We make radio-controlled toys and sell them through chain stores. For next year's range we need a folding mini quadcopter with a camera, to fly with the 2.4 GHz handset that we already build.

1. Volume: 200,000 a year. Works cost: no more than 12 dollars, without handset, charging lead and packing.
2. Open, it stays within 300 mm across and 225 mm fore and aft, measured over the turning rotors. Folded by hand, with nothing taken off, it fits a box insert of 150 x 115 x 60 mm.
3. Ready to fly it weighs no more than 120 g. Besides its own camera it must lift 5 g, the weight of our four clip-on guards.
4. It hovers for 9 minutes on one charge. The supply is 3.7 V nominal, and hover should take about 13 W.
5. The user tilts the camera by hand from level to straight down, and it stays where it is put.
6. It senses obstacles ahead and to both sides.
7. It survives a fall from 1 m onto a wooden floor. Flying into a wall must not break an arm.
8. A parent can change a broken blade with a small cross-head screwdriver.
9. The battery comes out without tools, charges from a 5 V lead with a micro-USB B plug, and cannot be put in upside down. The cell must be out of a child's reach.
10. It is flown indoors, and outdoors in calm, dry weather.
11. Our works has a toolroom, turning and milling, stamping presses, injection presses that fill walls from about 1 mm, spray booths, ultrasonic welders and a board assembly line. Outside suppliers die cast, extrude, bend tube, head wire, sinter and mould rubber for us, and sell us motors, cells and radio modules.

# The design

**What nine minutes and 120 g ask for**

Hover at 13 W for 0.15 h takes 1.95 Wh. A 650 mAh pouch cell at 3.7 V holds 2.4 Wh, so nine minutes uses about 81 % of it. I start from a mass budget of 90 g. With walls of about 1 mm the pieces add up to some 102 g, and I size everything for that: 25.5 g of lift per rotor in hover, or 27 g with the guards.

The other load cases are full throttle on a full cell (about 43 g or 0.42 N per rotor at 9,400 rpm), a blade's pull on its pivot at that speed (about 10.5 N), and the fall: 0.102 kg x 9.81 x 1 m = 1.0 J.

**Large rotors that still fit the box**

Large discs save power. Small rotors of 65 mm would need no gears, but ideal hover power rises as the diameter falls: 102/65 = 1.57 times. About 11.5 W of the 13 W goes into flying, so the total becomes 19.6 W and the cell is empty after 7.4 minutes. I take 102 mm rotors.

Their arms reach 64.6 mm in front and 62.9 mm behind. With all four hinges at one height, the folded arms would lie end to end. With 10.7 mm of pod beyond each rotor axis, the hinges would stand 149 mm apart, and their knuckles would overrun the 150 mm insert. Side by side, one pair would need hinges further out, on a wider body.

So the front arms sit high, with their tops at 41 mm, and the rear arms low, at 21.9 mm. The rear pair folds forward first and the front pair folds back above it. Front and rear discs overlap by about 3 mm in plan, but turn 19 mm apart in height.

**Geared brushed motors, for the price**

Brushless motors would last longer, but they need four three-phase controllers, which strain the 12 dollar aim. A 7 x 16 mm brushed motor is switched by a single transistor. It gives 0.66 mN m at 1.2 A, while a rotor takes about 2.0 mN m in hover, so it cannot drive one directly.

An 8-tooth pinion and a 32-tooth gear give 0.66 x 4 x 0.9 = 2.4 mN m. Full throttle takes 2.0 x (9,400/7,200)² = 3.4 mN m. That is above the running figure and well below the 9.0 mN m at stall, so it is for short climbs only.

The motor stands upright beside the rotor shaft, 6 mm away. The pinion is nylon and the gear acetal, both moulded at module 0.3. The shaft is hardened 1.5 mm stainless steel in two sintered bronze bushes; dry, calm use needs neither seals nor ball bearings.

**Blades that swing and give way**

Each blade turns freely on a 2 mm pin, 5.9 mm from the rotor axis. Spin flings it out, and a blow swings it back. Polypropylene bends where a stiffer plastic would snap. The pins belong to the upper hub plate and enter the lower one, so both ends are held. One screw clamps the hub; with it out, the plates pull apart and free both blades.

**Arms that yield to a wall**

A rigid arm would take the whole blow. Mine turns on a 4 mm hollow post on the upper shell, through which a 12 mm screw ties the shells together. A sprung leaf riding over a bump holds it open or shut with an estimated 55 mN m. Flight hardly loads this detent, since lift acts along the hinge and the rotor's reaction is 3.4 mN m at full throttle and 9.0 mN m at stall. About 0.85 N at a front rotor (55/64.6) pushes the arm off its detent.

Lift bends the arm's root by only 0.42 x 64.6 = 27 N mm. For flight the arm can therefore be an open ABS channel with a 1.25 mm deck, three slanted webs against twist, and the motor leads inside. The fall loads its root far harder, and the stress there has yet to be worked out.

**A battery drawer with one way in**

The cell, charging board and contacts sit in a welded ABS case that slides in at the tail, between rails and a moulded tunnel. A latch tongue in its floor is pressed through the open belly, and a fingertip then hooks the lip below the tail face. A door would need its own hinge and catch, and loose battery leads that a child can pull. A 1.2 mm fin under the case meets the tunnel's roof, where only 0.3 mm is free, if the pack is turned over.

A 0.4 mm polycarbonate sheet lies between latch and cell. Without it a child could pierce the soft cell with a pin through the 1.1 mm slots beside the latch, and the pressed latch would push on the cell itself. With it, the latch stops against the sheet, which a rib of the lid backs at the tail.

**Camera and eyes**

The camera housing hangs under the nose on two trunnions, with a squeezed O-ring on each for friction. Infrared sensors look out of the nose and both flanks. The side ones aim 15 degrees ahead, so that their 20 degree beams pass between the rear rotor and the front foot.

**Moulds that open without slides**

At 200,000 a year the body pieces are injection moulded. Thermoformed shells would be cheaper to tool but could not carry posts, ribs and hinge cheeks. Grey ABS serves the shells, arms, pod covers and battery case. Shell walls are 1.05 mm and most others 1.0 to 1.1 mm.

The shells part along a stepped seam that runs through the arm pockets and the battery's mouth, so these are notches in a rim. In most of them the mould halves shut on faces that lean 3 degrees or more. Only the gear caps need slides, for their snap hooks. The nose window is smoked polycarbonate, with an open port for the front sensor. The rotor shafts are cold headed, which wastes no bar on their heads.

**Leads and boards**

One board under the roof carries the controls and four motor transistors. Each motor has two 28 AWG leads, which run along its arm, through a groove in the knuckle and a slack loop to a 6 A plug. The tunnel keeps all leads away from the sliding battery. Only the video module's lead crosses the seam, with a loop long enough to plug it in while the shells lie side by side.

**Assembly and service**

Each arm is finished first, with bushes, gear, shaft, motor, cover and cap. The upper shell lies upside down and takes the key, board, sensors, lamps, window, arms and tunnel. The lower shell, with the video module and camera, closes it with six screws. Rotors go on last, then the battery. To change an arm, the six shell screws come out, and for a rear one the tunnel's two as well; a motor also lies behind its pod cover's two screws.

**Check against the brief**

- Volume: not shown; the processes suit 200,000 a year, but mould cavities and press hours have to be worked out. Works cost: not costed; parts, moulding and assembly must be added up against the 12 dollars before release.
- Open size: met, 269 x 201 mm of 300 x 225 mm. Folded: met, about 134 x 95 x 52 mm of 150 x 115 x 60 mm, with the blades laid along the arms.
- Mass: met, about 102 g of 120 g as drawn, to which the small parts on the boards add a little.
- Payload of 5 g: to be tested. I estimate 144 g of lift at 3.7 V against 107 g, and 132 g near the end of the charge, 1.23 times the weight. That is a thin margin.
- Nine minutes at 13 W: to be tested; the cell holds 11 minutes' worth.
- Camera tilt: met, 0 to 90 degrees between stops. Holding friction: to be tested.
- Obstacle sensing: three sensors cover the three directions; range to be tested.
- Handset: open; the board has a 2.4 GHz aerial, but its receiver isn't drawn and must be matched to your handset.
- Fall and wall: missed, and the fall itself is still to be tested. The front arms give way only rearward and the rear arms only forward, so a blow from the other side meets a stop, and arm and stop have to be sized for it. A front arm that folds while the rear one is open runs into the rear rotor after about 35 degrees, and a rear arm knocked forward carries its own rotor into the open front pod after about as many; either way blades can break and throw pieces. If one crash swings both, they meet after about 18 degrees each, so before release each of the four hinges needs a stop that halts a knocked arm within 15 degrees and that the user presses aside to fold it; whether the arm survives the blow on it has to be tested with all rotors turning, and folding gains a step. The stop's place between knuckle, detent and shells, its spring and the way a finger reaches it have to be worked out; the model doesn't have these stops.
- Blade change: met, one cross-head screw per rotor.
- Battery: met on removal and keying. The case is welded, and the sheet under the cell covers the slots beside the latch: it is 23.2 mm wide in a room of 23.46 mm, which leaves 0.13 mm at each side, and as much at the tail. Whether a pin can be forced through it is to be tested before release, and so is the latch's push on it. The micro-USB socket stands in the case's opening for the charging plug; the other small parts on the boards are not drawn.
- Calm, dry use: nothing is sealed, nor need it be; flight outdoors, and the infrared sensors in sunlight, are to be tested.

Some weak spots remain to be settled. The open arms should vibrate at roughly 90 to 130 Hz, and hover is at 120 Hz, so the arm's section must change until the two lie apart; the gyroscope's filter alone won't stop the shaking. Play in an arm's hinge lets the rotor's outer edge rock by 1 to 1.5 mm, and a blade at rest can droop by about 2 mm more on its pin; flight tests must show whether these fits have to be closer. Sink marks will show on the upper shell over its ribs and detent leaves, which at 1.1 and 1.4 mm are thicker than its 1.05 mm skin; whether a light texture should mask them is for you to decide.

design.py (build123d, millimetres) builds the pieces and their assembly, and ends with product, the parts list, where each made piece names the folder of its shop programs. Its other words: bodies: what moves as one, the first standing still; joins: how the copies of a body hold; joints: a tree, each at 0 in the pose drawn; stops: copies that meet at the end of a range; couples: gears, screws, belts and cables; followers: pushed along until they touch; cables: drawn only; order: each copy with the way it comes from, and how far; show: about six seconds of the product at work; limbs: a latch, tab or flap that bends as part of its piece; yearly: how many are made in a year; spec: the ratings, loads, sizes and flows of such a product; drives: what moves each axis; tools: tool points with their payload; balances: it walks, flies, swims or balances; tolerances: datums, sizes and fits that matter, by piece. Part 1 of 3:

FILE: design.py
"""Folding mini camera quadcopter: x to the right, y toward the nose, z up, the feet on z = 0."""

import functools
import math

from build123d import *


# ---- Mouldings in general
WALL, RIB, DRAFT, RIB_DRAFT = 1.1, 1.1, 1.0, 0.8
SKIN, SKIN_DRAFT = 1.05, 0.6  # the shells; their ribs are as thin as will fill, and have little draft, so that their roots stay thin
PLAY = 0.2  # between mouldings that move on each other
CORNER_R, ROOT_R = 0.5, 0.3  # inside corners between walls, and at the roots of ribs and bosses
SHUT_DRAFT = 3.0  # the edges of openings in upright walls, where the mould's halves shut on each other
BIG_SCREW = dict(d=1.7, length=6, head=3.2, high=1.41, pilot=1.35, clear=1.9, wide=2.1, sunk=3.6)
HINGE_SCREW = {**BIG_SCREW, "length": 12}  # runs through the hollow pivot
SMALL_SCREW = dict(d=1.4, length=5, head=2.7, high=1.16, pilot=1.1, clear=1.6, sunk=3.0)

# ---- Arms: x runs from the hinge to the rotor, the top lies on z = 0. Each is depth deep out to level, and neck deep before its pod.
# finger: how far the detent's spring reaches below the arm's top, and its free length
FRONT = dict(hinge=(22.7, 12.5), top=41.0, reach=64.6, depth=7.6, level=35.5, neck=8.6, open=19.5, shut=-78.8, groove=(10.5, 18.0), finger=(7.4, 11.0))
REAR = dict(hinge=(22.0, -39.6), top=21.9, reach=62.9, depth=9.2, level=15, neck=11.2, open=-23.5, shut=76.5, groove=(17.0, 10.0), finger=(3.3, 11.8))
ARM_ROOT_W, ARM_TIP_W, ARM_DRAFT, DECK = 8.6, 7.4, 10.0, 1.25
KNUCKLE_D, PIVOT_D, PIVOT_PLAY, PIVOT_BORE_L = 9.7, 4.0, 0.1, 6.0
LEAD_WAY_Y, LEAD_WAY_H, LEAD_EXIT_X = (3.0, 4.0), 2.0, -1.4  # a groove inside the knuckle, which opens behind the pivot, where the arm is not bent
VENT_D, VENT_PITCH, VENT_ROWS, VENT_COUNT, VENT_START = 1.6, 3.15, 3.2, 6, 11.2  # the first pair lies VENT_START from the rotor
GROOVE_W, GROOVE_DEPTH = 0.8, 0.3
POD_D, POD_FLARE, POD_DEPTH = 15.8, 6.5, 11.5
POD_NOSE_D = 9.0  # round the motor; it bulges from the round pod
POD_EAR_R, POD_EAR_ANGLE, POD_EAR_D = 8.6, 100, 3.2
CHAMBER_D, CHAMBER_DEPTH = 12.4, 2.95
BUMP_D, BUMP_HIGH, BUMP_ANGLE = 1.4, 0.65, 10.0  # detent of about 55 mN m, which presses the arm on its stop
FINGER_W, FINGER_T, FINGER_LAP, FINGER_GAP = 14.0, 1.4, 2.4, 0.05  # a plain leaf: 13 N and 1 % of strain as the bump passes
WEBS, WEB_ANGLE, WEB_DEPTH, LEAD_SLOT_W, LEAD_SLOT_Z = (15, 23, 31), 40, 7.4, 1.65, -6.4  # a zigzag that stiffens the open channel against twist and holds the leads
STOP_PADS = [(-1, (5.2, 8.0), -3.0), (1, (10.5, 14.5), -5.4)]  # upright faces by which a rear arm meets the lower shell: side, from and to, top
COVER_T, LEG_ROOT_D, LEG_TIP_D, LEG_TIP_X = 1.4, 6.6, 3.6, 8.35

# ---- Rotor drive, heights from the arm's top
MODULE, PRESSURE_ANGLE, BACKLASH = 0.3, 20, 0.06  # the backlash comes off the main gear's teeth
PINION_TEETH, GEAR_TEETH, SHIFT = 8, 32, 0.5
PINION_TIP_D, GEAR_TIP_D = 3.24, 9.96  # contact ratio 1.3; 1.1 with all bearing play taken up and the centres moulded 0.05 wide
CENTRES = MODULE * (PINION_TEETH + GEAR_TEETH) / 2
RATIO = GEAR_TEETH / PINION_TEETH
MOTOR_D, MOTOR_L, MOTOR_SHAFT_D, MOTOR_SHAFT_L, MOTOR_Z = 7.0, 16.0, 1.0, 3.5, -3.9
MOTOR_GRIP, PINION_L, PINION_FACE, PINION_HUB_D = 3.0, 2.8, 2.05, 1.85  # the hub lies inside the teeth's roots, so the main gear clears it as the rotor lifts
PINION_Z = MOTOR_Z + MOTOR_SHAFT_L - PINION_L  # flush with the shaft's end, which stops on the press's flat anvil
GEAR_Z, GEAR_FACE = -2.75, 1.5
BUSH_D, BUSH_L, BUSH_FLANGE_D, BUSH_FLANGE_T, BUSH_PLAY = 3.0, 2.0, 4.0, 0.3, 0.04
SHAFT_D, SHAFT_L, SHAFT_HEAD_D, SHAFT_HEAD_H, KNURL_L = 1.5, 13.5, 2.6, 0.6, 3.5
END_FLOAT = 0.35  # left when the shaft is pressed home on the floor of the gear's bore
THRUST_Z = -CHAMBER_DEPTH + BUSH_FLANGE_T + 0.05
SHAFT_Z = THRUST_Z - END_FLOAT - (POD_DEPTH - CHAMBER_DEPTH) - 2 * BUSH_FLANGE_T
POST_D, POST_KEY_D, POST_FLATS = 4.2, 3.4, 2.8
GATE_ROOM = 0.5  # the post ends so far under the upper hub, for the vestige of its gate
PRESS, PINION_PRESS, KNURL_PRESS, KEY_PLAY = 0.04, 0.04, 0.08, 0.12  # on the diameter: in plain seats, on the motor's knurl, on the rotor's, round the post's flats

# ---- Rotors, heights from the arm's top
CAP_STEPS = [(14.6, 2.3), (11.4, 3.7), (9.0, 5.0)]  # diameter, height
CAP_HOLE_D, CAP_SLOTS = 5.0, 6
HOOK_X, HOOK_Y, HOOK_Z, HOOK_BARB, CAP_SPIGOT = (-0.4, 1.4), (5.55, 6.5), -6.8, 0.55, 0.6  # the cap's two hooks catch under ledges at HOOK_Z
HUB_LOW_Z, HUB_GAP_Z, HUB_LID_Z, HUB_TOP_Z = 6.2, 7.5, 9.7, 11.2
HUB_MIDDLE_D, HUB_LOBE_D, HUB_NECK_W, HUB_CUP_D, HUB_WEB = 8.6, 6.8, 6.0, 4.8, 1.0
BLADE_PIVOT_R, BLADE_PIN_D = 5.9, 2.0
PIN_ZONE = 0.1  # the moulds hold the two pins, and their holes, in a zone so wide
BLADE_Z = (HUB_GAP_Z + HUB_LID_Z) / 2
BLADE_L, BLADE_TIP_W, BLADE_EYE_D, BLADE_EYE_T, BLADE_ROOT_W, BLADE_PAD_L = 45.0, 7.2, 5.6, 1.9, 5.4, 7.8
LEADING, TRAILING = (10.0, 15), (11.5, 22)  # where each edge is widest, and its angle from the eye
BLADE_TWIST = (3.0, 14.0)  # between these distances from the pin the flat root twists up to full pitch
BLADE_EDGES_T, BLADE_NOSE = (0.3, 0.2), 0.25  # the trailing edge and the parting's land on the round nose; the nose's share of the chord
BLADE_FULL = 6  # the power by which the section closes to its trailing edge: it stays full enough for the melt to reach that edge
BLADE_PITCH, BLADE_CAMBER, BLADE_T, BLADE_DROP = (22, 12), (1.5, 0.6), (1.2, 0.95), 1.0  # at full pitch and at the tip

CORNERS = {
    "front right": (FRONT, 1, FRONT["open"], 1, 125, (-67, 98)),
    "front left": (FRONT, -1, FRONT["open"], -1, 31, (-81, -98)),
    "rear right": (REAR, 1, -3.0, -1, 73, (-33, -59)),
    "rear left": (REAR, -1, REAR["open"], 1, 112, (-76, 55)),
}

# ---- Shells
HIP_TOP_Z, PORT_Z = 31.5, 26.0
BELLY_Z, CHIN_Z, HIP_LOW_Z = 7.5, 28.0, 8.6
FRONT_SEAM_Z, REAR_SEAM_Z = FRONT["top"] - FRONT["depth"] - PLAY, REAR["top"] + PLAY
SEAM = [(-90, REAR_SEAM_Z), (-22, REAR_SEAM_Z), (-17, PORT_Z), (-9, PORT_Z), (-1, FRONT_SEAM_Z), (90, FRONT_SEAM_Z)]  # y, z
HALF_WIDTH, NOSE_Y, TAIL_Y = 28.0, 61.0, -57.8
TRUNK_FRONT_Y = 38.5
# Right halves of the plans at the seam, from the tail forward: x, y, corner radius
TRUNK = [(12.5, -56.2, 3), (16.2, -52, 6), (16.9, -37, 60), (18.8, -21, 60), (20.4, 14, 60), (20.4, TRUNK_FRONT_Y, 5)]
SHOULDERS = [(16.5, -2.4, 0), (HALF_WIDTH, 9.4, 2.5), (HALF_WIDTH, 53.2, 4), (24.2, 57.6, 8), (14, NOSE_Y, 12)]
HIPS = [(13.5, TAIL_Y, 8), (22, -54.9, 12), (27.9, -46.5, 9), (28.4, -36, 4), (15.5, -18.5, 0)]
VISOR, VISOR_Z = [(12, 56.4, 0), (21, 53.2, 0), (31, 52.2, 0), (31, 66, 0)], 36.5  # the window's plan, at that height
# Sections of the top: y, height of the spine, then x, z of the crease and of four points across the shoulder
ROOF = [
    (-59, 27.0, (12.0, 26.6), (13.4, 24.0), (14.8, 21.4), (16.2, 18.8), (17.6, 16.2)),
    (-55, 36.0, (12.4, 35.5), (13.9, 32.8), (15.3, 30.1), (16.7, 27.4), (18.1, 24.7)),
    (-51, 42.8, (12.7, 42.2), (14.2, 39.8), (15.7, 37.2), (17.2, 34.5), (18.7, 31.8)),
    (-46.5, 47.2, (13.0, 46.5), (14.6, 44.8), (16.2, 42.8), (17.8, 40.5), (19.3, 38.0)),
    (-41, 49.4, (13.2, 48.6), (14.9, 47.3), (16.6, 45.7), (18.3, 43.9), (19.9, 41.9)),
    (-33, 50.0, (13.5, 49.3), (15.3, 48.0), (17.1, 46.5), (18.9, 44.8), (20.6, 43.0)),
    (-22, 49.8, (14.0, 49.1), (16.0, 47.7), (18.0, 46.1), (20.2, 44.2), (22.4, 42.2)),
    (-11, 49.2, (14.5, 48.5), (17.0, 47.0), (19.6, 45.2), (22.4, 43.1), (25.2, 40.8)),
    (0, 48.4, (14.8, 47.6), (18.4, 46.5), (22.0, 45.1), (25.4, 43.2), (28.4, 40.4)),
    (10, 47.3, (14.7, 46.5), (19.0, 46.4), (23.6, 45.6), (27.2, 43.6), (29.6, 40.2)),
    (21, 45.8, (14.0, 45.1), (18.6, 46.3), (23.4, 46.2), (27.0, 43.6), (29.2, 39.0)),
    (32, 43.9, (13.3, 43.3), (18.0, 45.4), (23.0, 45.8), (26.8, 42.9), (29.0, 37.4)),
    (43, 41.6, (12.6, 41.1), (17.4, 44.0), (22.4, 44.8), (26.4, 41.8), (28.9, 35.6)),
    (52, 39.4, (12.0, 39.0), (16.8, 42.0), (21.8, 42.8), (26.0, 39.8), (28.8, 33.4)),
    (57, 38.0, (11.8, 37.6), (16.5, 39.0), (21.4, 39.0), (25.8, 35.8), (28.8, 29.8)),
    (63, 35.2, (11.6, 34.8), (16.2, 33.8), (21.0, 32.2), (25.6, 28.8), (28.8, 23.4)),
]
PORT_Y, PORT_D = -13.0, 4.8
HIP_BLEND = [(-52, 16.0, 0.5), (-47, 16.3, 1.5), (-42, 16.6, 1.8), (-37, 16.85, 1.8), (-32, 17.4, 1.8), (-27, 18.0, 1.4), (-24, 18.35, 0.5)]  # between hip and flank: y, x of the flank, radius
EYE_AT, EYE_SIZE, EYE_ANGLE = (20.6, 55.7), (3.8, 1.4), -24  # an opening in the nose window over each lamp
SHELF_RIBS_Y = (4.6, 7.2)  # the floor of each front pocket
POCKET_END = (17.8, -0.6)  # the inner rear corner of a front arm's pocket
SLIT_X, SLIT_W = 15.4, 1.0
KEY_Y, KEY_Z, KEY_D, KEY_GAP, KEY_TONGUE_W = -33.5, 50.0, 5.6, 0.25, 1.8
KEY_H, KEY_FLANGE_D = SKIN + 0.25, 8.6
SEAT_D, SEAT_SOCKET, SEAT_WEB, NOSE_SCREW = 6.5, 1.2, 1.1, (15.5, 46.0)
HINGE_SCREWS = [(side * arm["hinge"][0], arm["hinge"][1], arm["top"] - arm["depth"] - PLAY) for arm in (FRONT, REAR) for side in (1, -1)]  # x, y, top of the seat
NOSE_SCREWS = [(side * NOSE_SCREW[0], NOSE_SCREW[1], FRONT_SEAM_Z) for side in (1, -1)]
# The front right post sets the shells to each other in a close socket, the rear left one clocks them in a slot, and the other four have room
CLOSE_POST, SLOTTED_POST, SOCKET_PLAY, SOCKET_ROOM = HINGE_SCREWS[0], HINGE_SCREWS[3], 0.1, 0.6
LIPS_Y = (24, 36, 48)
BELLY_VENTS, BELLY_VENT_PITCH, BELLY_VENT_W, BELLY_VENTS_Y = 7, 3.0, 1.5, [(-32.0, -6.0), (5.0, 17.0)]  # under the cell and under the video module
WINDOW_RIB_X, WINDOW_TAB_Z = 7.0, 36.6

# ---- Electrics
BOARD_W, BOARD_Y, BOARD_Z, BOARD_T = 27.0, (-41.0, 20.5), 40.0, 0.8
BOARD_HOLES = [(side * 10.8, y) for y in (-38.3, 8.3) for side in (1, -1)]
KEEPER_X, KEEPER_Y = 11.3, -3.0  # ribs that hold the battery bay down, through notches in the board
SWITCH_W, SWITCH_H, SWITCH_BODY_H, SWITCH_BUTTON_D, SWITCH_TRAVEL = 6.0, 4.3, 3.5, 3.5, 0.25
PITCH, CONNECTOR_W, CONNECTOR_H = 1.25, 3.2, 5.0
# Signal connectors under the flight board: x, y, turn, ways
CONNECTORS = {
    "right lamp": (6.1, 8.2, 0, 2), "left lamp": (-6.1, 8.2, 0, 2),
    "front sensor": (0, 8.2, 0, 3), "right sensor": (11.2, -9.0, 90, 3), "left sensor": (-11.2, -9.0, 90, 3), "video": (0, 16.0, 90, 4),
}
# The motors' connectors lie flat under it, with their mouths toward the nose and plus on the left
MOTOR_PLUGS = {corner: (side * 8.2, 15.7 if arm is FRONT else -31.0) for corner, (arm, side, *_) in CORNERS.items()}
MOTOR_PITCH, MOTOR_PLUG_SIZE, MOTOR_PLUG_OUT = 2.0, (8.0, 7.6, 2.0), 1.5
SUPPLY_PADS = [(-11.0, 0.6), (-11.0, 4.2)]  # plus, minus
AERIAL_AT, AERIAL_D, AERIAL_L = (-3.0, 4.0), 0.6, 30.0
BAROMETER_AT, FOAM_SIZE = (-5.0, -21.5), (5.0, 5.0, 3.0)
VIDEO_SIZE, VIDEO_AT = (17.0, 28.0, 0.8), (0, 12.0, BELLY_Z + 5.6)  # on posts over the vents, ahead of the cell, with air on both faces
VIDEO_HOLES, VIDEO_LEAD_AT = [(6.5, -12.0), (-6.5, 7.2)], (6.2, 11.5)  # the screws lie clear of the flex's socket
SENSOR_SIZE, SENSOR_NOSE_D, SENSOR_NOSE_L = (5.6, 1.6, 5.6), 4.6, 2.2
FRONT_SENSOR_AT = (0, NOSE_Y - SENSOR_NOSE_L - 0.2, FRONT_SEAM_Z - 0.8)  # it looks out through an open port
SIDE_SENSOR_AT, SIDE_SENSOR_AIM = (16.5, PORT_Y - 0.7, PORT_Z), 15  # degrees ahead of square: its 20 degree beam passes between the rear rotor and the front foot
LAMP_AT = (20.5, 48.0, 37.0)

# ---- Battery: y runs forward from its tail end, its underside lies on z = 0
PACK_W, PACK_H, PACK_AT = 25.6, 12.6, (0, -58.0, 17.5)
PACK_LIP_H, MOUTH_W = 8.0, 26.2  # its tail face runs on down to the belly: the lip by which it is pulled out; the shells' opening, at their seam
PACK_L, PACK_WALL, PACK_SPLIT, PACK_STEP = 61.0, 1.0, 8.0, 0.5
DIRECTOR_W, DIRECTOR_H, WELD_GAP = 0.36, 0.26, 0.12  # the ridge on the lid that melts in the weld, and the gap that it fills
CELL_T, CELL_W, CELL_L, CELL_BOARD_L, CELL_Y = 8.0, 22.0, 40.0, 4.0, 3.7
TAPE_SIZE, TAPE_Y = (16.0, 20.0, 2.0), 31.5  # the cell can swell into it
SHEET_SIZE, SHEET_Y = (23.2, 43.5, 0.4), 1.2  # on the tape, almost up to the tray's walls: it keeps pins and the latch off the cell
CHARGER_W, CHARGER_Y, CHARGER_Z, CHARGER_T, CHARGER_REST_X = 23.0, (48.8, 59.8), 4.2, 0.8, 4.6
SOCKET_SIZE, SOCKET_PITCH, CONTACT_D = (6.4, 6.0, 3.0), 2.54, 1.0
CELL_PADS = [(side * 2.3, CHARGER_Y[0] + 2) for side in (1, -1)]  # plus, minus
USB_W, USB_Y, USB_SIZE = 8.2, sum(CHARGER_Y) / 2, (5.2, 7.5, 2.5)  # takes a micro-USB B plug
LATCH_W, LATCH_T, LATCH_Y = 19.0, 1.2, (2.3, 20.3)  # a fingertip frees it with about 6 N
LATCH_LIFT, LATCH_RIDGES_Y = 5.0, (6.5, 8.5, 10.5)  # degrees to let go; its tip stops on the cell's sheet after 1.8
BARB_W, BARB_Y, BARB_H, PACK_FLOAT = 2.0, 6.4, 0.9, 0.35  # one barb on each edge of the latch
PACK_KEY_H = 1.2  # a fin under the pack that keeps it from going in upside down, which would reverse its poles
RAIL_X, WELL_L = 12.05, 21.0  # between the rails the belly is open so far from the tail, for the finger that presses the latch and hooks the lip
BULKHEAD_Y, BAY_TAIL_Y = PACK_AT[1] + PACK_L + 3.1, TAIL_Y + 2
BAY_LOW_Z, BAY_ROOF_Z, BAY_LEAD_IN, BAY_WEB = PACK_AT[2] - 1, PACK_AT[2] + PACK_H + PLAY, (0.8, 1.2), 1.1
BAY_ARCH_Y, BAY_ARCH_H = (-40.0, -6.0), 7.5
CONTACT_Z = PACK_AT[2] + CHARGER_Z + CHARGER_T + SOCKET_SIZE[2] / 2

# ---- Camera: its origin lies on the tilt axis
CAMERA_W, CAMERA_R, CAMERA_L, CAMERA_GAP, CAMERA_TILT = 20.0, 6.0, 11.0, 0.5, 90
CAMERA_AT = (0, TRUNK_FRONT_Y + CAMERA_R + CAMERA_GAP, CHIN_Z - CAMERA_R - CAMERA_GAP)
CAMERA_WALL, TRUNNION_D, TRUNNION_L, FORK_T = 1.2, 3.0, 2.4, 2.0
IMAGER_W, IMAGER_Y, LENS_D = 8.0, (4.0, 7.0), 6.0
IMAGER_PAD = (7.0, 3.0, 1.2)  # foam under the upper half, which presses the module onto the lower half's rib
CAMERA_SCREWS, CAMERA_WEB = [(6.9, 5.4), (-6.9, 5.4)], 1.2
FLEX_SLOT_W, RING_T, RING_SQUEEZE = 6.4, 1.0, 0.2

LOW = (Align.CENTER, Align.CENTER, Align.MIN)
HIGH = (Align.CENTER, Align.CENTER, Align.MAX)


# ======== Drawing aids

def tan(degrees):
    return math.tan(math.radians(degrees))


def polar(radius, degrees, about=(0, 0)):
    return about[0] + radius * math.cos(math.radians(degrees)), about[1] + radius * math.sin(math.radians(degrees))


def whole(half):
    """A symmetric plan from its right half."""
    return [*half, *((-x, y, r) for x, y, r in reversed(half))]


def both_sides(*solids):
    return [s for solid in solids for s in (solid, solid.mirror(Plane.YZ))]


def oblong(x0, x1, y0, y1, radius=0):
    return [(x0, y0, radius), (x1, y0, radius), (x1, y1, radius), (x0, y1, radius)]


def outline(corners, z=0, inset=0.0):
    """The face inside corners (x, y, radius) at height z, drawn in by inset."""
    spots = [Vector(x, y, z) for x, y, _ in corners]
    hand = math.copysign(1, sum(a.cross(b).Z for a, b in zip(spots, spots[1:] + spots[:1])))
    bends = []
    for before, spot, after, (*_, radius) in zip(spots[-1:] + spots, spots, spots[1:] + spots[:1], corners):
        a, b = (spot - before).normalized(), (after - spot).normalized()
        turn = math.atan2(a.cross(b).Z, a.dot(b))
        spot = spot + Vector(-(a + b).Y, (a + b).X).normalized() * (hand * inset / math.cos(turn / 2))
        radius = radius and max(radius - inset * math.copysign(1, turn * hand), 0.1)
        lead, rise = radius * abs(math.tan(turn / 2)), radius * (1 / math.cos(turn / 2) - 1)
        bends.append((spot - a * lead, spot + (b - a).normalized() * rise, spot + b * lead) if radius else (spot,))
    edges = []
    for bend, following in zip(bends, bends[1:] + bends[:1]):
        edges += [Edge.make_three_point_arc(*bend)] if len(bend) > 1 else []
        edges.append(Edge.make_line(bend[-1], following[0]))
    return Face(Wire(edges))


def egg(x0, d0, x1, d1, z=0, inset=0.0):
    """The face round two circles on the x axis, the first behind the second."""
    r0, r1 = d0 / 2 - inset, d1 / 2 - inset
    angle = math.degrees(math.acos((r0 - r1) / (x1 - x0)))
    back, front = ([(*polar(r, a, (x, 0)), z) for a in angles] for x, r, angles in ((x0, r0, (angle, 180, -angle)), (x1, r1, (-angle, 0, angle))))
    return Face(Wire([Edge.make_three_point_arc(*back), Edge.make_line(back[2], front[0]), Edge.make_three_point_arc(*front), Edge.make_line(front[2], back[0])]))


def lofted(*faces):
    return Solid.make_loft([face.outer_wire() for face in faces], ruled=True)


def stacked(corners, *levels):
    """A solid through one plan at each level (z, inset)."""
    return lofted(*(outline(corners, z, inset) for z, inset in levels))


def drafted(corners, root_z, tip_z, draft=RIB_DRAFT):
    """A rib, pad or window of that plan at its tip, wider toward its root."""
    return stacked(corners, (root_z, -abs(tip_z - root_z) * tan(draft)), (tip_z, 0))


def rib(x0, x1, y0, y1, root_z, tip_z, draft=RIB_DRAFT):
    return drafted(oblong(x0, x1, y0, y1), root_z, tip_z, draft)


def cross_rib(x0, x1, y, root_z, tip_z, wide=RIB, draft=RIB_DRAFT):
    return rib(x0, x1, y - wide / 2, y + wide / 2, root_z, tip_z, draft)


def long_rib(x, y0, y1, root_z, tip_z, wide=RIB, draft=RIB_DRAFT):
    return rib(x - wide / 2, x + wide / 2, y0, y1, root_z, tip_z, draft)


def boss(x, y, d, root_z, tip_z, draft=RIB_DRAFT):
    """A round boss, or the pin that cores a hole: d across at its tip."""
    high, plane = abs(tip_z - root_z), Plane((x, y, root_z), x_dir=(1, 0, 0), z_dir=(0, 0, tip_z - root_z))
    return Solid.make_cone(d / 2 + high * tan(draft), d / 2, high, plane) if draft else Solid.make_cylinder(d / 2, high, plane)


def bore(x, y, d, mouth_z, end_z, lead=0.2, draft=0.0):
    """A hole with a lead-in at its mouth: d across half way down."""
    way, taper = math.copysign(1, end_z - mouth_z), abs(end_z - mouth_z) / 2 * tan(draft)
    with BuildPart() as hole:
        with BuildSketch(Plane.XZ):
            Polygon((0, mouth_z - way * 0.05), (d / 2 + taper + lead + 0.05, mouth_z - way * 0.05), (d / 2 + taper, mouth_z + way * lead), (d / 2 - taper, end_z), (0, end_z), align=None)
        revolve(axis=Axis.Z)
    return hole.part.solid().moved(Location((x, y, 0)))


def slot(x, y, d, longer, angle, mouth_z, end_z, lead=0.2):
    """A hole with a lead-in at its mouth: d across, and so much longer along that angle."""
    way = math.copysign(1, end_z - mouth_z)
    levels = ((mouth_z - way * 0.05, -lead - 0.05), (mouth_z + way * lead, 0), (end_z, 0))
    return lofted(*(egg(-longer / 2, d, longer / 2, d, *level) for level in levels)).moved(Location((x, y, 0), (0, 0, angle)))


def pilot(x, y, size, mouth_z, end_z, draft=RIB_DRAFT):
    """The cored hole that a screw of that size forms its thread in."""
    return bore(x, y, size["pilot"], mouth_z, end_z, 0.15, draft)


def rod(start, way, d, length):
    return Solid.make_cylinder(d / 2, length, Plane(start, z_dir=way))


def across(profile, x0, x1):
    """A side profile (y, z) drawn out from x0 to x1."""
    return Solid.extrude(Face(Wire.make_polygon([(x0, y, z) for y, z in profile])), (x1 - x0, 0, 0))


def inside_corners(part, *fittings):
    """The edges at which two faces meet in a sharp hollow; only those on these fittings, if any are given."""
    first, corners = {}, ShapeList()
    for face in part.faces():
        for edge in face.edges():
            other, middle = first.setdefault(edge, face), edge @ 0.5
            if other is not face:
                a, b = face.normal_at(middle), other.normal_at(middle)
                if a.get_angle(b) > 40 and a.cross(b).dot(edge % 0.5) < 0:
                    corners.append(edge)
    return corners.filter_by(lambda edge: not fittings or any(fitting.distance_to(edge @ 0.5) < 1e-3 for fitting in fittings))


# ======== The body's skin

def roof(inset):
    """All that lies under the sculpted top, or under a face inset below it."""
    grid = [[Vector(0, y, spine), *(Vector(x, y, z) for x, z in rest)] for y, spine, *rest in ROOF]
    sections = []
    for k, row in enumerate(grid):
        ahead, behind, lowered = grid[min(k + 1, len(grid) - 1)], grid[max(k - 1, 0)], []
        for i, spot in enumerate(row):
            sideways = row[min(i + 1, 5)] - row[i if i == 1 else max(i - 1, 0)]
            lowered.append(spot - Vector(0, 0, inset / sideways.cross(ahead[i] - behind[i]).normalized().Z))
        spine, *right = lowered
        left = [Vector(-p.X, p.Y, p.Z) for p in right]
        with BuildLine() as section:
            add(Edge.make_spline([left[0], spine, right[0]], parameters=[0, 1, 2]))
            add(Edge.make_spline(right, parameters=list(range(5))))
            Polyline(right[-1], (right[-1].X, spine.Y, 5), (left[-1].X, spine.Y, 5), left[-1])
            add(Edge.make_spline(left[::-1], parameters=list(range(5))))
        sections.append(Face(Wire(section.edges())))
    with BuildPart() as top:
        loft(sections)
    return top.part


def upper_hips(inset=0.0):
    """Their top edge is bevelled outside, and round inside the wall."""
    low, edge, top = ((z, inset + (z - REAR_SEAM_Z) * tan(SHUT_DRAFT)) for z in (10 - inset, HIP_TOP_Z - 0.7 - 0.4 * inset, HIP_TOP_Z - inset))
    if inset < SKIN:
        return stacked(whole(HIPS), low, edge, (HIP_TOP_Z - inset, 1.1 + 0.4 * inset))
    room = stacked(whole(HIPS), low, top)
    return room.fillet(CORNER_R, room.faces().sort_by(Axis.Z)[-1].edges())


@functools.cache
def upper_skin(inset=0.0):
    """The upper body as one solid, or the room inside a wall of that thickness. It runs on below the seam."""
    with BuildPart() as skin:
        for plan, seam in ((TRUNK, PORT_Z), (SHOULDERS, FRONT_SEAM_Z)):
            add(stacked(whole(plan), *((z, inset + (z - seam) * tan(DRAFT)) for z in (10 - inset, 55))))
        add(roof(inset), mode=Mode.INTERSECT)
        add(upper_hips(inset))
    return skin.part


@functools.cache
def lower_skin(inset=0.0):
    """The lower body as one solid, or the room inside a wall of that thickness. It runs on above the seam."""
    with BuildPart() as skin:
        for plan, seam, floor, bevel in ((TRUNK, PORT_Z, BELLY_Z, 1.5), (SHOULDERS, FRONT_SEAM_Z, CHIN_Z, 1.4), (HIPS, REAR_SEAM_Z, HIP_LOW_Z, 1.4)):
            top, edge = ((z, inset + (seam - z) * tan(DRAFT)) for z in (36 + inset, floor + bevel + 0.4 * inset))
            add(stacked(whole(plan), top, edge, (floor + inset, edge[1] + bevel - 0.6 * inset)))
    return skin.part


def under_seam():
    return across([*SEAM, (SEAM[-1][0], -30), (SEAM[0][0], -30)], -70, 70)


def visor(inset=0.0):
    """The part of the nose that is the window."""
    return stacked(whole(VISOR), *((z, inset + (z - VISOR_Z) * tan(SHUT_DRAFT)) for z in (FRONT_SEAM_Z - 3, 47)))


def arm_half_width(arm, x, depth=0.0):
    return (ARM_ROOT_W + (ARM_TIP_W - ARM_ROOT_W) * x / arm["reach"]) / 2 + depth * tan(ARM_DRAFT)


def pocket(arm, depth):
    """The plan that the right arm sweeps at that depth under its top. Its two edges are the stops."""
    way = lead_side(arm)

    def edge(angle, hand, x):
        return (*polar(hand * (arm_half_width(arm, x, depth) + 0.02), angle + 90, polar(x, angle, arm["hinge"])), 0)

    return [edge(arm["shut"], -way, 0), edge(arm["shut"], -way, 20), (*polar(24, (arm["open"] + arm["shut"]) / 2, arm["hinge"]), 0), edge(arm["open"], way, 20), edge(arm["open"], way, 0)]


def ports():
    way = (*polar(1, SIDE_SENSOR_AIM), 0)
    return both_sides(rod(Vector(SIDE_SENSOR_AT) + Vector(way) * 0.2, way, PORT_D, 6))


def nose_port():
    x, y, z = FRONT_SENSOR_AT
    return rod((x, y + 0.2, z), (0, 1, 0), PORT_D, 5)


def ceiling_over(x, y):
    """The height of the upper shell's inner face."""
    return max(point.Z for point, _ in upper_skin(SKIN).solid().find_intersection_points(Axis((x, y, 0), (0, 0, 1))))


def hip_blend():
    def section(y, x, r):
        foot, head, heel = (x + r + 0.3, y, HIP_TOP_Z - 0.1), (x - 0.15, y, HIP_TOP_Z + r + 0.3), (x - 0.5, y, HIP_TOP_Z - 0.5)
        return Wire([Edge.make_three_point_arc(foot, (x + 0.33 * r, y, HIP_TOP_Z + 0.33 * r), head), Edge.make_line(head, heel), Edge.make_line(heel, foot)])

    return Solid.make_loft([section(*row) for row in HIP_BLEND])


def key_plan(z, inset=0.0):
    """The power key: a round with a tongue toward the nose."""
    with BuildSketch(Plane.XY.offset(z)) as plan:
        Circle(KEY_D / 2 - inset)
        Rectangle(KEY_TONGUE_W - 2 * inset, KEY_D / 2 + 0.8 - inset, align=(Align.CENTER, Align.MIN))
    return plan.sketch


def knuckle_radius(depth):
    return KNUCKLE_D / 2 + depth * tan(RIB_DRAFT)


def finger(arm):
    """The right detent finger: x of its face, and z of its tip."""
    depth = arm["finger"][0]
    return arm["hinge"][0] - knuckle_radius(depth) - FINGER_GAP, arm["top"] - depth


def detent_finger(arm, root_z):
    """Only its tip is hollowed for the knuckle's bumps, round a bump of its own, so that the part that bends has no rib."""
    (x, y), (face, tip) = arm["hinge"], finger(arm)
    way = boss(x, y, 2 * (x - face + BUMP_HIGH + FINGER_GAP), tip - 1, tip + FINGER_LAP + 0.3)
    bump = boss(face - FINGER_GAP - BUMP_D / 2, y, BUMP_D - 0.02, tip + FINGER_LAP + 1, tip - 2, SKIN_DRAFT)
    return rib(face - FINGER_T, face, y - FINGER_W / 2, y + FINGER_W / 2, root_z, tip, SKIN_DRAFT) - (way - bump)


# ======== Shells

def front_pocket():
    """It ends square and clear of the folded arm, which stops with its pod on the hip."""
    return drafted([(POCKET_END[0], FRONT["hinge"][1], 0), (*POCKET_END, 0), *pocket(FRONT, -PLAY)[2:]], FRONT_SEAM_Z - 2, FRONT["top"] + PLAY, ARM_DRAFT)


def tail_notches():
    """Openings in the upper shell's tail: the battery's mouth and two slits."""
    ceiling, half = BAY_ROOF_Z, PACK_W / 2 + PLAY
    slit = rib(SLIT_X - SLIT_W / 2, SLIT_X + SLIT_W / 2, TAIL_Y - 2, TAIL_Y + 2.6, REAR_SEAM_Z - 2, ceiling - 0.6)
    return [*both_sides(slit), rib(-half, half, TAIL_Y - 3, TAIL_Y + 4, REAR_SEAM_Z - 2, ceiling)]


def eaves(shell, fittings):
    """The inside corners between the roof and the flanks, from rib to rib."""
    return inside_corners(shell).filter_by(lambda edge: (edge @ 0.5).Z > FRONT["top"] + 1 and abs((edge % 0.5).Z) < 0.8 and fittings.distance_to(edge @ 0.5) > 1e-3)


@functools.cache
def make_upper_shell():
    top, thin = KEY_Z + 2, (RIB, SKIN_DRAFT)
    with BuildPart() as fittings:
        add([boss(x, y, PIVOT_D if (x, y, seat) in HINGE_SCREWS else 2 * BIG_SCREW["d"], top, seat - SEAT_SOCKET, SKIN_DRAFT) for x, y, seat in HINGE_SCREWS + NOSE_SCREWS])
        for arm in (FRONT, REAR):
            (x, y), cheek, span = arm["hinge"], arm["top"] + PLAY, KNUCKLE_D / 2
            add(both_sides(cross_rib(x, x + 8, y, top, cheek, *thin), long_rib(x, y - span, y + span, top, cheek, *thin)))
        add([boss(x, y, 2 * SMALL_SCREW["d"], top, BOARD_Z + BOARD_T, SKIN_DRAFT) for x, y in BOARD_HOLES])
        tip = BAY_ROOF_Z + WALL + 0.05  # the bay's keepers slope up from it, and meet the flanks above the seam
        add(both_sides(cross_rib(KEEPER_X, 22, KEEPER_Y, top, tip, *thin) - cross_rib(19.5, 30, KEEPER_Y, tip - 0.5, tip + 4.5, 2, 45)))
        # Rests for the side sensors and cradles for the lamps
        x, y, z = SIDE_SENSOR_AT
        add(both_sides(cross_rib(x - 1.2, 22, y - 1, top, z + SENSOR_SIZE[2] / 2, *thin)))
        x, y, z = LAMP_AT
        add(both_sides(cross_rib(x - 2.6, x + 2.6, y + 1.7, top, z, *thin) - rod((x, y, z), (0, 1, 0), 3.06, 4)))
        add(upper_skin(SKIN / 2), mode=Mode.INTERSECT)
    with BuildPart() as shell:
        add(upper_skin())
        add(both_sides(hip_blend()))
        add([under_seam(), visor(-0.05), *both_sides(front_pocket()), *tail_notches(), *ports()], mode=Mode.SUBTRACT)
        add(upper_skin(SKIN), mode=Mode.SUBTRACT)
        add(fittings.part)
        fillet(eaves(shell.part, fittings.part).filter_by_position(Axis.Y, PORT_Y, NOSE_Y), CORNER_R)
        fillet(inside_corners(shell.part, fittings.part), ROOT_R)
        for arm in (FRONT, REAR):  # the detents' leaves; the back of a rear one runs out into the flank
            (face, tip), y, leaves = finger(arm), arm["hinge"][1], both_sides(detent_finger(arm, top) & upper_skin(SKIN / 2))
            add(leaves)
            roots = inside_corners(shell.part, *leaves).filter_by(lambda edge: (edge @ 0.5).Z > tip + arm["finger"][1])
            fillet(roots.filter_by(lambda edge: arm is FRONT or abs((edge @ 0.5).X) > face or (edge @ 0.5).Y > y), ROOT_R)
        fillet(eaves(shell.part, fittings.part).filter_by_position(Axis.Y, REAR["hinge"][1] + FINGER_W / 2 + 1, PORT_Y), CORNER_R - 0.1)
        y = FRONT["hinge"][1]
        backing = rib(HALF_WIDTH - SKIN - 0.6, HALF_WIDTH - 0.6, y, y + 10, top, FRONT_SEAM_Z + PLAY, SKIN_DRAFT) - front_pocket()  # of the open stop
        add(both_sides(backing & upper_skin(SKIN / 2)))
        # Every post is cored up to the skin
        add([boss(x, y, BIG_SCREW["clear"], seat - SEAT_SOCKET - 1, seat - SEAT_SOCKET + PIVOT_BORE_L, SKIN_DRAFT) for x, y, seat in HINGE_SCREWS], mode=Mode.SUBTRACT)
        holes = [pilot(x, y, BIG_SCREW, seat - SEAT_SOCKET + PIVOT_BORE_L, ceiling_over(x, y) - 0.2, SKIN_DRAFT) for x, y, seat in HINGE_SCREWS]
        holes += [pilot(x, y, BIG_SCREW, seat - SEAT_SOCKET, ceiling_over(x, y) - 0.2, SKIN_DRAFT) for x, y, seat in NOSE_SCREWS]
        holes += [pilot(x, y, SMALL_SCREW, BOARD_Z + BOARD_T, ceiling_over(x, y) + 0.1, SKIN_DRAFT) for x, y in BOARD_HOLES]
        add(holes, mode=Mode.SUBTRACT)
        extrude(key_plan(KEY_Z - 2, -KEY_GAP).moved(Location((0, KEY_Y))), amount=3, mode=Mode.SUBTRACT)
    return shell.part


def catch_y():
    """The face that the battery's barbs hold on."""
    return PACK_AT[1] + BARB_Y - PACK_FLOAT


def nose_notch():
    """The lower half of the front sensor's port."""
    (x, y, z), half = FRONT_SENSOR_AT, PORT_D / 2 + 0.01
    return nose_port() + rib(x - half, x + half, y + 0.3, y + 4, FRONT_SEAM_Z + 2, z, SHUT_DRAFT)


def lower_notches():
    """Openings in the lower shell's rim: the rear arms' pockets, which stop the arms by their lower edges, and the battery's mouth."""
    top, low = REAR_SEAM_Z + 2, BELLY_Z - 1
    rear = drafted(pocket(REAR, REAR["depth"] + PLAY), top, REAR["top"] - REAR["depth"] - PLAY, SHUT_DRAFT)
    half = MOUTH_W / 2 - (REAR_SEAM_Z - low) * tan(SHUT_DRAFT)
    return [*both_sides(rear), rib(-half, half, TAIL_Y - 3, BAY_TAIL_Y - 0.7, top, low, SHUT_DRAFT)]


def finger_well():
    """The opening in the belly under the battery's latch."""
    well, waist, (rear, front) = RAIL_X - SKIN, LATCH_W / 2 - BARB_W - 0.5, (catch_y() - RIB - 0.6, catch_y() + 0.6)
    way = [(well, TAIL_Y - 2, 0), (well, rear, 0.6), (waist, rear, 0.3), (waist, front, 0.3), (well, front, 1.5), (well, PACK_AT[1] + WELL_L, 3)]
    return drafted(whole(way), HIP_LOW_Z + SKIN + 1, BELLY_Z - 0.5, SHUT_DRAFT)


def trunnion_windows():
    """Through these the core forms the tops of the camera's trunnions."""
    x, (_, y, z), half, top = CAMERA_W / 2 + PLAY, CAMERA_AT, TRUNNION_D / 2 + 0.2, CHIN_Z + 2 * WALL
    lean, draft = ((top - z) * tan(angle) for angle in (SHUT_DRAFT, RIB_DRAFT))
    root, tip = oblong(x - TRUNNION_L - 0.3 - lean, x + 0.2 + draft, y - half - lean, y + half + lean), oblong(x - TRUNNION_L - 0.3, x + 0.2, y - half, y + half)
    return both_sides(lofted(outline(root, top), outline(tip, z)))


def screw_wells(spare=0.0):
    return [boss(x, y, BIG_SCREW["sunk"] + 2 * spare, seat - 6, seat - SEAT_SOCKET - SEAT_WEB + spare) for x, y, seat in HINGE_SCREWS + NOSE_SCREWS]


def post_socket(place):
    """For the end of one of the upper shell's posts."""
    x, y, seat = place
    post = PIVOT_D if place in HINGE_SCREWS else 2 * BIG_SCREW["d"]
    if place == SLOTTED_POST:
        return slot(x, y, post + SOCKET_PLAY, SOCKET_ROOM - SOCKET_PLAY, math.degrees(math.atan2(CLOSE_POST[1] - y, CLOSE_POST[0] - x)), seat, seat - SEAT_SOCKET)
    return bore(x, y, post + (SOCKET_PLAY if place == CLOSE_POST else SOCKET_ROOM), seat, seat - SEAT_SOCKET)


@functools.cache
def make_lower_shell():
    floor, chin, sill = BELLY_Z + SKIN / 2, CHIN_Z + SKIN / 2, PACK_AT[2] - 0.1
    fork, (_, tilt_y, tilt_z) = CAMERA_W / 2 + PLAY, CAMERA_AT
    pack_end, catch, thin, within = PACK_AT[1] + PACK_L + 0.08, catch_y(), (SKIN, SKIN_DRAFT), lower_skin(SKIN / 2)
    with BuildPart() as bed:
        # On a strip of the floor: the battery's rails with their lead-in, its catches, the end of the finger's well, and its stops
        add(rib(-RAIL_X - 2, RAIL_X + 2, TAIL_Y, pack_end + 6, floor, BELLY_Z + SKIN))
        add(both_sides(long_rib(RAIL_X, BAY_TAIL_Y, pack_end + 3.5, floor, sill, *thin)))
        add(across([(BAY_TAIL_Y - 1, sill - 1.2), (BAY_TAIL_Y + 2, sill + 0.2), (BAY_TAIL_Y - 1, sill + 0.2)], -PACK_W, PACK_W), mode=Mode.SUBTRACT)
        add(both_sides(rib(LATCH_W / 2 - BARB_W, RAIL_X, catch - RIB, catch, floor, sill, SKIN_DRAFT)))
        add(cross_rib(-RAIL_X, RAIL_X, PACK_AT[1] + WELL_L + SKIN, floor, sill - PACK_KEY_H - 0.4, *thin))
        add(both_sides(cross_rib(RAIL_X - 2.8, RAIL_X + 0.3, pack_end + SKIN / 2, floor, sill + 2, *thin)))
        fillet(inside_corners(bed.part).filter_by(lambda edge: (edge @ 0.5).Z < sill - PLAY), ROOT_R)
        add(within, mode=Mode.INTERSECT)
    # Seats for the bay and the side sensors, posts for the video module, screw seats, the camera's fork, and ribs with lips
    outside, (x, y, z), inner = PACK_W / 2 + PLAY + WALL + 0.35, SIDE_SENSOR_AT, HALF_WIDTH - SKIN - 0.15
    rests = both_sides((cross_rib(RAIL_X, 20, KEEPER_Y, floor, BAY_LOW_Z + 2.5, *thin) & within) - cross_rib(0, outside, KEEPER_Y, sill + 3, BAY_LOW_Z - 0.05, 3),
                       cross_rib(x - 1.2, 20, y - 1, floor, z - SENSOR_SIZE[2] / 2 - 0.05, *thin) & within)
    posts = [boss(way * x, VIDEO_AT[1] + y, d, floor, VIDEO_AT[2]) for x, y in VIDEO_HOLES for way, d in ((1, 3.0), (-1, 1.4))]
    posts += both_sides(*(boss(x, y, SEAT_D, chin if seat > CHIN_Z else HIP_LOW_Z + SKIN / 2, seat) for x, y, seat in HINGE_SCREWS + NOSE_SCREWS if x > 0))
    posts += both_sides(rib(fork + 0.1, fork + FORK_T, tilt_y - 3, tilt_y + 3, chin, tilt_z - 2.5))
    ribs = both_sides(*(cross_rib(inner - 2.1, HALF_WIDTH, y, chin, FRONT_SEAM_Z - 0.2, SKIN + 0.1, SKIN_DRAFT) & within for y in LIPS_Y))
    lips = both_sides(*(cross_rib(inner - 2, inner, y, FRONT_SEAM_Z - 0.5, FRONT_SEAM_Z + 1.5, *thin) for y in LIPS_Y))
    ribs += both_sides(*(cross_rib(TRUNK[-1][0] - 0.8, HALF_WIDTH, y, chin, FRONT_SEAM_Z - 0.1, *thin) & within for y in SHELF_RIBS_Y))
    x, y = FRONT["hinge"]
    ties = both_sides(cross_rib(x + 2.6, HALF_WIDTH, y, chin, FRONT_SEAM_Z - 0.2, *thin) & within)
    with BuildPart() as shell:
        add(lower_skin())
        add(under_seam(), mode=Mode.INTERSECT)
        add(lower_skin(SKIN), mode=Mode.SUBTRACT)
        fillet(inside_corners(shell.part).filter_by_position(Axis.Z, CHIN_Z - 0.01, CHIN_Z + 0.01), CORNER_R)
        for fittings in (posts, ribs, rests):
            add(fittings)
            fillet(inside_corners(shell.part, *fittings).filter_by(lambda edge: abs((edge @ 0.5).Z - BAY_LOW_Z) > PLAY and (edge @ 0.5).Z < FRONT_SEAM_Z - 0.5), ROOT_R)
        add([*lower_notches(), *ports(), nose_notch()], mode=Mode.SUBTRACT)
        add([bed.part, *ties, *lips])
        fillet(inside_corners(shell.part, *rests).filter_by_position(Axis.Z, BELLY_Z, BAY_LOW_Z - PLAY), ROOT_R)
        holes = [finger_well(), *screw_wells(), *trunnion_windows(), rib(-FLEX_SLOT_W / 2, FLEX_SLOT_W / 2, tilt_y - 3, tilt_y + 1.5, CHIN_Z + 2, CHIN_Z - 1)]
        holes += [pilot(x, VIDEO_AT[1] + y, SMALL_SCREW, VIDEO_AT[2], BELLY_Z + SKIN) for x, y in VIDEO_HOLES]
        for x, y, seat in HINGE_SCREWS + NOSE_SCREWS:
            holes += [post_socket((x, y, seat)), boss(x, y, BIG_SCREW["wide"], seat, seat - 3, 0)]
        for k in range(BELLY_VENTS):
            x = (k - (BELLY_VENTS - 1) / 2) * BELLY_VENT_PITCH
            holes += [drafted(oblong(x - BELLY_VENT_W / 2, x + BELLY_VENT_W / 2, *ends, 0.5), BELLY_Z + 1.5, BELLY_Z - 0.5) for ends in BELLY_VENTS_Y]
        add(holes, mode=Mode.SUBTRACT)
        add(both_sides(rod((fork + 1, tilt_y, tilt_z), (-1, 0, 0), TRUNNION_D, TRUNNION_L + 1)))
    return shell.part


def under_bay():
    """All that lies below the bay's lower edge, which arches where no lead passes, and rises over the battery's stops."""
    rise, (rear, front), crown = BULKHEAD_Y - 4, BAY_ARCH_Y, BAY_LOW_Z + BAY_ARCH_H
    arch = [(rear, BAY_LOW_Z), (rear + 3, crown), (front - 3, crown), (front, BAY_LOW_Z)]
    return across([(-90, BAY_LOW_Z), *arch, (rise - 3, BAY_LOW_Z), (rise, BAY_LOW_Z + 3.2), (90, BAY_LOW_Z + 3.2), (90, -30), (-90, -30)], -70, 70)


def bay_rooms(spare=0.0):
    """The battery's way with its flared mouth, and the wells of the two screws, or that much more."""
    half, (flare, long), end = PACK_W / 2 + PLAY + spare, BAY_LEAD_IN, BULKHEAD_Y - RIB / 2 - 0.1 + spare
    way = drafted(whole([(half + flare, BAY_TAIL_Y - 1, 0), (half, BAY_TAIL_Y + long, 0), (half, end, 0)]), BAY_LOW_Z - 1, BAY_ROOF_Z + spare)
    ramp = across([(BAY_TAIL_Y, BAY_ROOF_Z - 1), (BAY_TAIL_Y, BAY_ROOF_Z + flare + spare + 0.1), (BAY_TAIL_Y + 2 * long, BAY_ROOF_Z + spare - 0.05), (BAY_TAIL_Y + 2 * long, BAY_ROOF_Z - 1)], 0.05 - half, half - 0.05)
    return [way, ramp, *(boss(x, y, SMALL_SCREW["sunk"] + 2 * spare, BAY_ROOF_Z - 1, BOARD_Z - BAY_WEB + spare) for x, y in BOARD_HOLES[:2])]


def behind_bay():
    """All that lies behind the bay's mouth, which leans forward."""
    low, high = ((BAY_TAIL_Y + 0.05 + (z - BAY_LOW_Z) * tan(SHUT_DRAFT), z) for z in (BAY_LOW_Z - 1, BOARD_Z))
    return across([low, high, (-90, high[1]), (-90, low[1])], -70, 70)


def plug_way():
    """The battery plug slides down this into the bay's end wall."""
    y, top = BULKHEAD_Y, BAY_ROOF_Z + 2
    return [rib(-4.25, 4.25, y - 2, y + 2, top, CONTACT_Z - 2, SHUT_DRAFT), drafted(whole([(2.2, y - 7.4, 0.6), (2.2, y - 3.1, 0.6), (5.6, y - 3.1, 0.6), (5.6, y - RIB / 2 - 0.12, 0)]), top, BAY_ROOF_Z - 1)]

def make_battery_bay():
    """A tunnel that guides the battery from the mouth to its contacts and keeps every lead out of its way. It hangs on the board's two rear screws, and the shells hold its front end."""
    half, low, top, bevel = PACK_W / 2 + PLAY + WALL, BAY_LOW_Z - 0.5, BAY_ROOF_Z + WALL, 0.5
    post, (way, *rooms) = SMALL_SCREW["sunk"] + 2 * BAY_WEB, bay_rooms()
    with BuildPart() as bay:
        add(stacked(oblong(-half, half, BAY_TAIL_Y - 0.5, BULKHEAD_Y + RIB / 2 - 0.1), (low, (low - top) * tan(RIB_DRAFT)), (top - bevel, 0), (top, bevel)))
        add([boss(x, y, post + 4 * ROOT_R - 0.2, top - bevel - 0.1, top) for x, y in BOARD_HOLES[:2]])  # fills the bevel under each post's root
        add([boss(x, y, post, top - 0.2, BOARD_Z) for x, y in BOARD_HOLES[:2]])
        fillet(inside_corners(bay.part).filter_by_position(Axis.Z, top - 0.01, top + 0.01), ROOT_R)
        add(way, mode=Mode.SUBTRACT)
        fillet(inside_corners(bay.part, way), CORNER_R)
        tail = [(half + 1, BAY_TAIL_Y - 1, 0), (half + 1, BAY_TAIL_Y + 5.5, 0), (half - 3, BAY_TAIL_Y + 1.1, 0)]  # clears the sloping tail
        for room in (*rooms, *plug_way(), under_bay(), behind_bay(), drafted(whole(tail), top + 1, BAY_ROOF_Z - CORNER_R - 0.1)):
            add(room, mode=Mode.SUBTRACT)
        add([boss(x, y, SMALL_SCREW["clear"], BOARD_Z + 1, BOARD_Z - 2, 0) for x, y in BOARD_HOLES[:2]], mode=Mode.SUBTRACT)
    return bay.part


def window_tabs():
    """They lie under the upper shell's edge and behind the lower shell's wall, and stand on its floor."""
    return both_sides(rib(WINDOW_RIB_X - 0.5, WINDOW_RIB_X + 0.5, VISOR[0][1] - 2.5, NOSE_Y - SKIN - 0.35, WINDOW_TAB_Z, CHIN_Z + SKIN + 1.0),
                      rib(WINDOW_RIB_X - 0.45, WINDOW_RIB_X + 0.45, VISOR[0][1] - 2, NOSE_Y - 2.5, CHIN_Z + 2.6, CHIN_Z + SKIN + 0.05))


@functools.cache
def make_nose_window():
    _, y, z = FRONT_SENSOR_AT
    ribs = [*both_sides(rib(WINDOW_RIB_X - 0.58, WINDOW_RIB_X + 0.58, VISOR[0][1] - 1, NOSE_Y + 1, 45, FRONT_SEAM_Z - 1)),
            cross_rib(-2.5, 2.5, y - SENSOR_SIZE[1] / 2, 45, z + SENSOR_SIZE[2] / 2)]  # the last is the front sensor's rest
    with BuildPart() as window:
        add(visor(0.05))
        add(under_seam(), mode=Mode.SUBTRACT)
        add(upper_skin(), mode=Mode.INTERSECT)
        add(upper_skin(WALL) - ribs, mode=Mode.SUBTRACT)
        for tab in window_tabs():
            add(tab)
        add(nose_port(), mode=Mode.SUBTRACT)
        with BuildSketch(Plane.XY.offset(LAMP_AT[2])):
            with Locations(EYE_AT):
                SlotOverall(*EYE_SIZE, rotation=EYE_ANGLE)
            mirror(about=Plane.YZ)
        extrude(amount=8, mode=Mode.SUBTRACT)
    return window.part


def make_power_key():
    """Its face lies on z = 0."""
    flange, stem = -KEY_H, BOARD_Z + BOARD_T + SWITCH_H - KEY_Z
    with BuildPart() as key:
        extrude(key_plan(flange), amount=-flange)
        add([boss(0, 0, KEY_FLANGE_D, flange, flange - WALL), boss(0, 0, 2.4, flange - WALL / 2, stem)])
        with BuildSketch(Plane.XY):
            with Locations((0, 1.5)):
                SlotOverall(3.4, 0.6, rotation=90)
        extrude(amount=-0.25, mode=Mode.SUBTRACT)
    return key.part


# ======== Arms

def pod_plan(z, inset=0.0, nose=POD_NOSE_D):
    """About the rotor's axis. The nose holds the motor."""
    return egg(0, POD_D - 2 * z * tan(POD_FLARE), CENTRES, nose - 2 * z * tan(DRAFT), z, inset)


def pod_ears():
    return [polar(POD_EAR_R, way * POD_EAR_ANGLE) for way in (1, -1)]


def under_arm(arm):
    """All that lies below the arm's lower edge, which deepens toward the pod."""
    edge = [(-30, -arm["depth"]), (arm["level"], -arm["depth"]), (arm["reach"] - 12.5, -arm["neck"]), (arm["reach"] - 9.3, -POD_DEPTH), (120, -POD_DEPTH), (120, -40), (-30, -40)]
    return Solid.extrude(Face(Wire.make_polygon([(x, -40, z) for x, z in edge])), (0, 80, 0))


def beam(arm, x0, inset, top):
    """The plans of the arm's flared section, under the pod and at the top."""
    def plan(z):
        root, end = x0 + z * tan(DRAFT), arm["reach"] - 5
        return outline([(x, way * (arm_half_width(arm, x, -z) - inset), 0) for x, way in ((root, -1), (end, -1), (end, 1), (root, 1))], z)

    return [plan(-POD_DEPTH - 1 - inset), plan(top)]


def arm_root(arm, inset=0.0):
    """The wedge by which the flared section runs into the knuckle."""
    half = [(-1, ARM_ROOT_W / 2 - 0.3 - inset, 0), (12, 9 - inset, 0), (arm["reach"], 9, 0)]
    return drafted([*half, *((u, -v, 0) for u, v, _ in half[::-1])], -POD_DEPTH - 3, 1)


def lead_side(arm):
    """The side of the right arm's knuckle on which the leads leave it."""
    return math.copysign(1, arm["open"] - arm["shut"])


def arm_rooms(arm, spare=0.0):
    """What is hollow from below, or that much more: channel, pod and the leads' way through the knuckle."""
    side, x = lead_side(arm), arm["reach"]
    inner, outer = LEAD_WAY_Y
    way = [(7.5, 1.0, 0), (7.5, outer, 0), (LEAD_EXIT_X, outer, 0.5), (LEAD_EXIT_X - 1, 6.5, 0), (-6.5, 6.5, 0), (-6.5, inner, 0), (2.6, inner, 2), (4.2, 1.0, 0)]
    channel = lofted(*beam(arm, PIVOT_D / 2 + 1.5 - spare, WALL - spare, spare - DECK)) & arm_root(arm, WALL - spare)
    channel -= boss(x, 0, CHAMBER_D + 1.8 - 2 * spare, 0, MOTOR_Z + spare)
    pod = lofted(pod_plan(-POD_DEPTH - 1, WALL - spare), pod_plan(MOTOR_Z + spare, WALL - spare))
    if not spare:
        pod -= [boss(u, v, POD_EAR_D - 0.2, MOTOR_Z + 1, -POD_DEPTH - 2) for u, v in pod_ears()]
        pod -= rib(CENTRES - 0.8, CENTRES + 6, -9, 9, MOTOR_Z + 1, -POD_DEPTH - 2)
    return [channel, pod.moved(Location((x, 0))), drafted([(u, side * v, r) for u, v, r in way], -arm["depth"] - 1, LEAD_WAY_H - arm["depth"])]


def arm_top_bores(arm):
    """What is cored from above: the hinge, the gear chamber, the upper bush's seat, the shaft's way, and the ways for the pinion's hub and the cap's hooks."""
    x = arm["reach"]
    return [boss(0, 0, PIVOT_D + PIVOT_PLAY, 1, -arm["depth"] - 1, SKIN_DRAFT), bore(0, 0, PIVOT_D + 2 * PLAY, 0, -0.35, 0.3), bore(x, 0, CHAMBER_D, 0, -CHAMBER_DEPTH),
            bore(x, 0, BUSH_D - PRESS, -CHAMBER_DEPTH, -CHAMBER_DEPTH - BUSH_L - 0.2, 0.15), boss(x, 0, SHAFT_D + 0.6, -CHAMBER_DEPTH - 1, 1 - POD_DEPTH, DRAFT),
            boss(x + CENTRES, 0, PINION_HUB_D + 0.4, 1, -1), *hook_ways(arm)]


def hook_ways(arm):
    x0, x1 = (arm["reach"] + u for u in HOOK_X)
    return [rib(x0 - PLAY, x1 + PLAY, *sorted((way * (HOOK_Y[0] - 0.65), way * (HOOK_Y[1] + 0.15))), 0.1, HOOK_Z, 1.6) for way in (1, -1)]


def pinion_pocket(arm):
    return boss(arm["reach"] + CENTRES, 0, PINION_TIP_D + 0.5, MOTOR_Z - 1, -0.9)
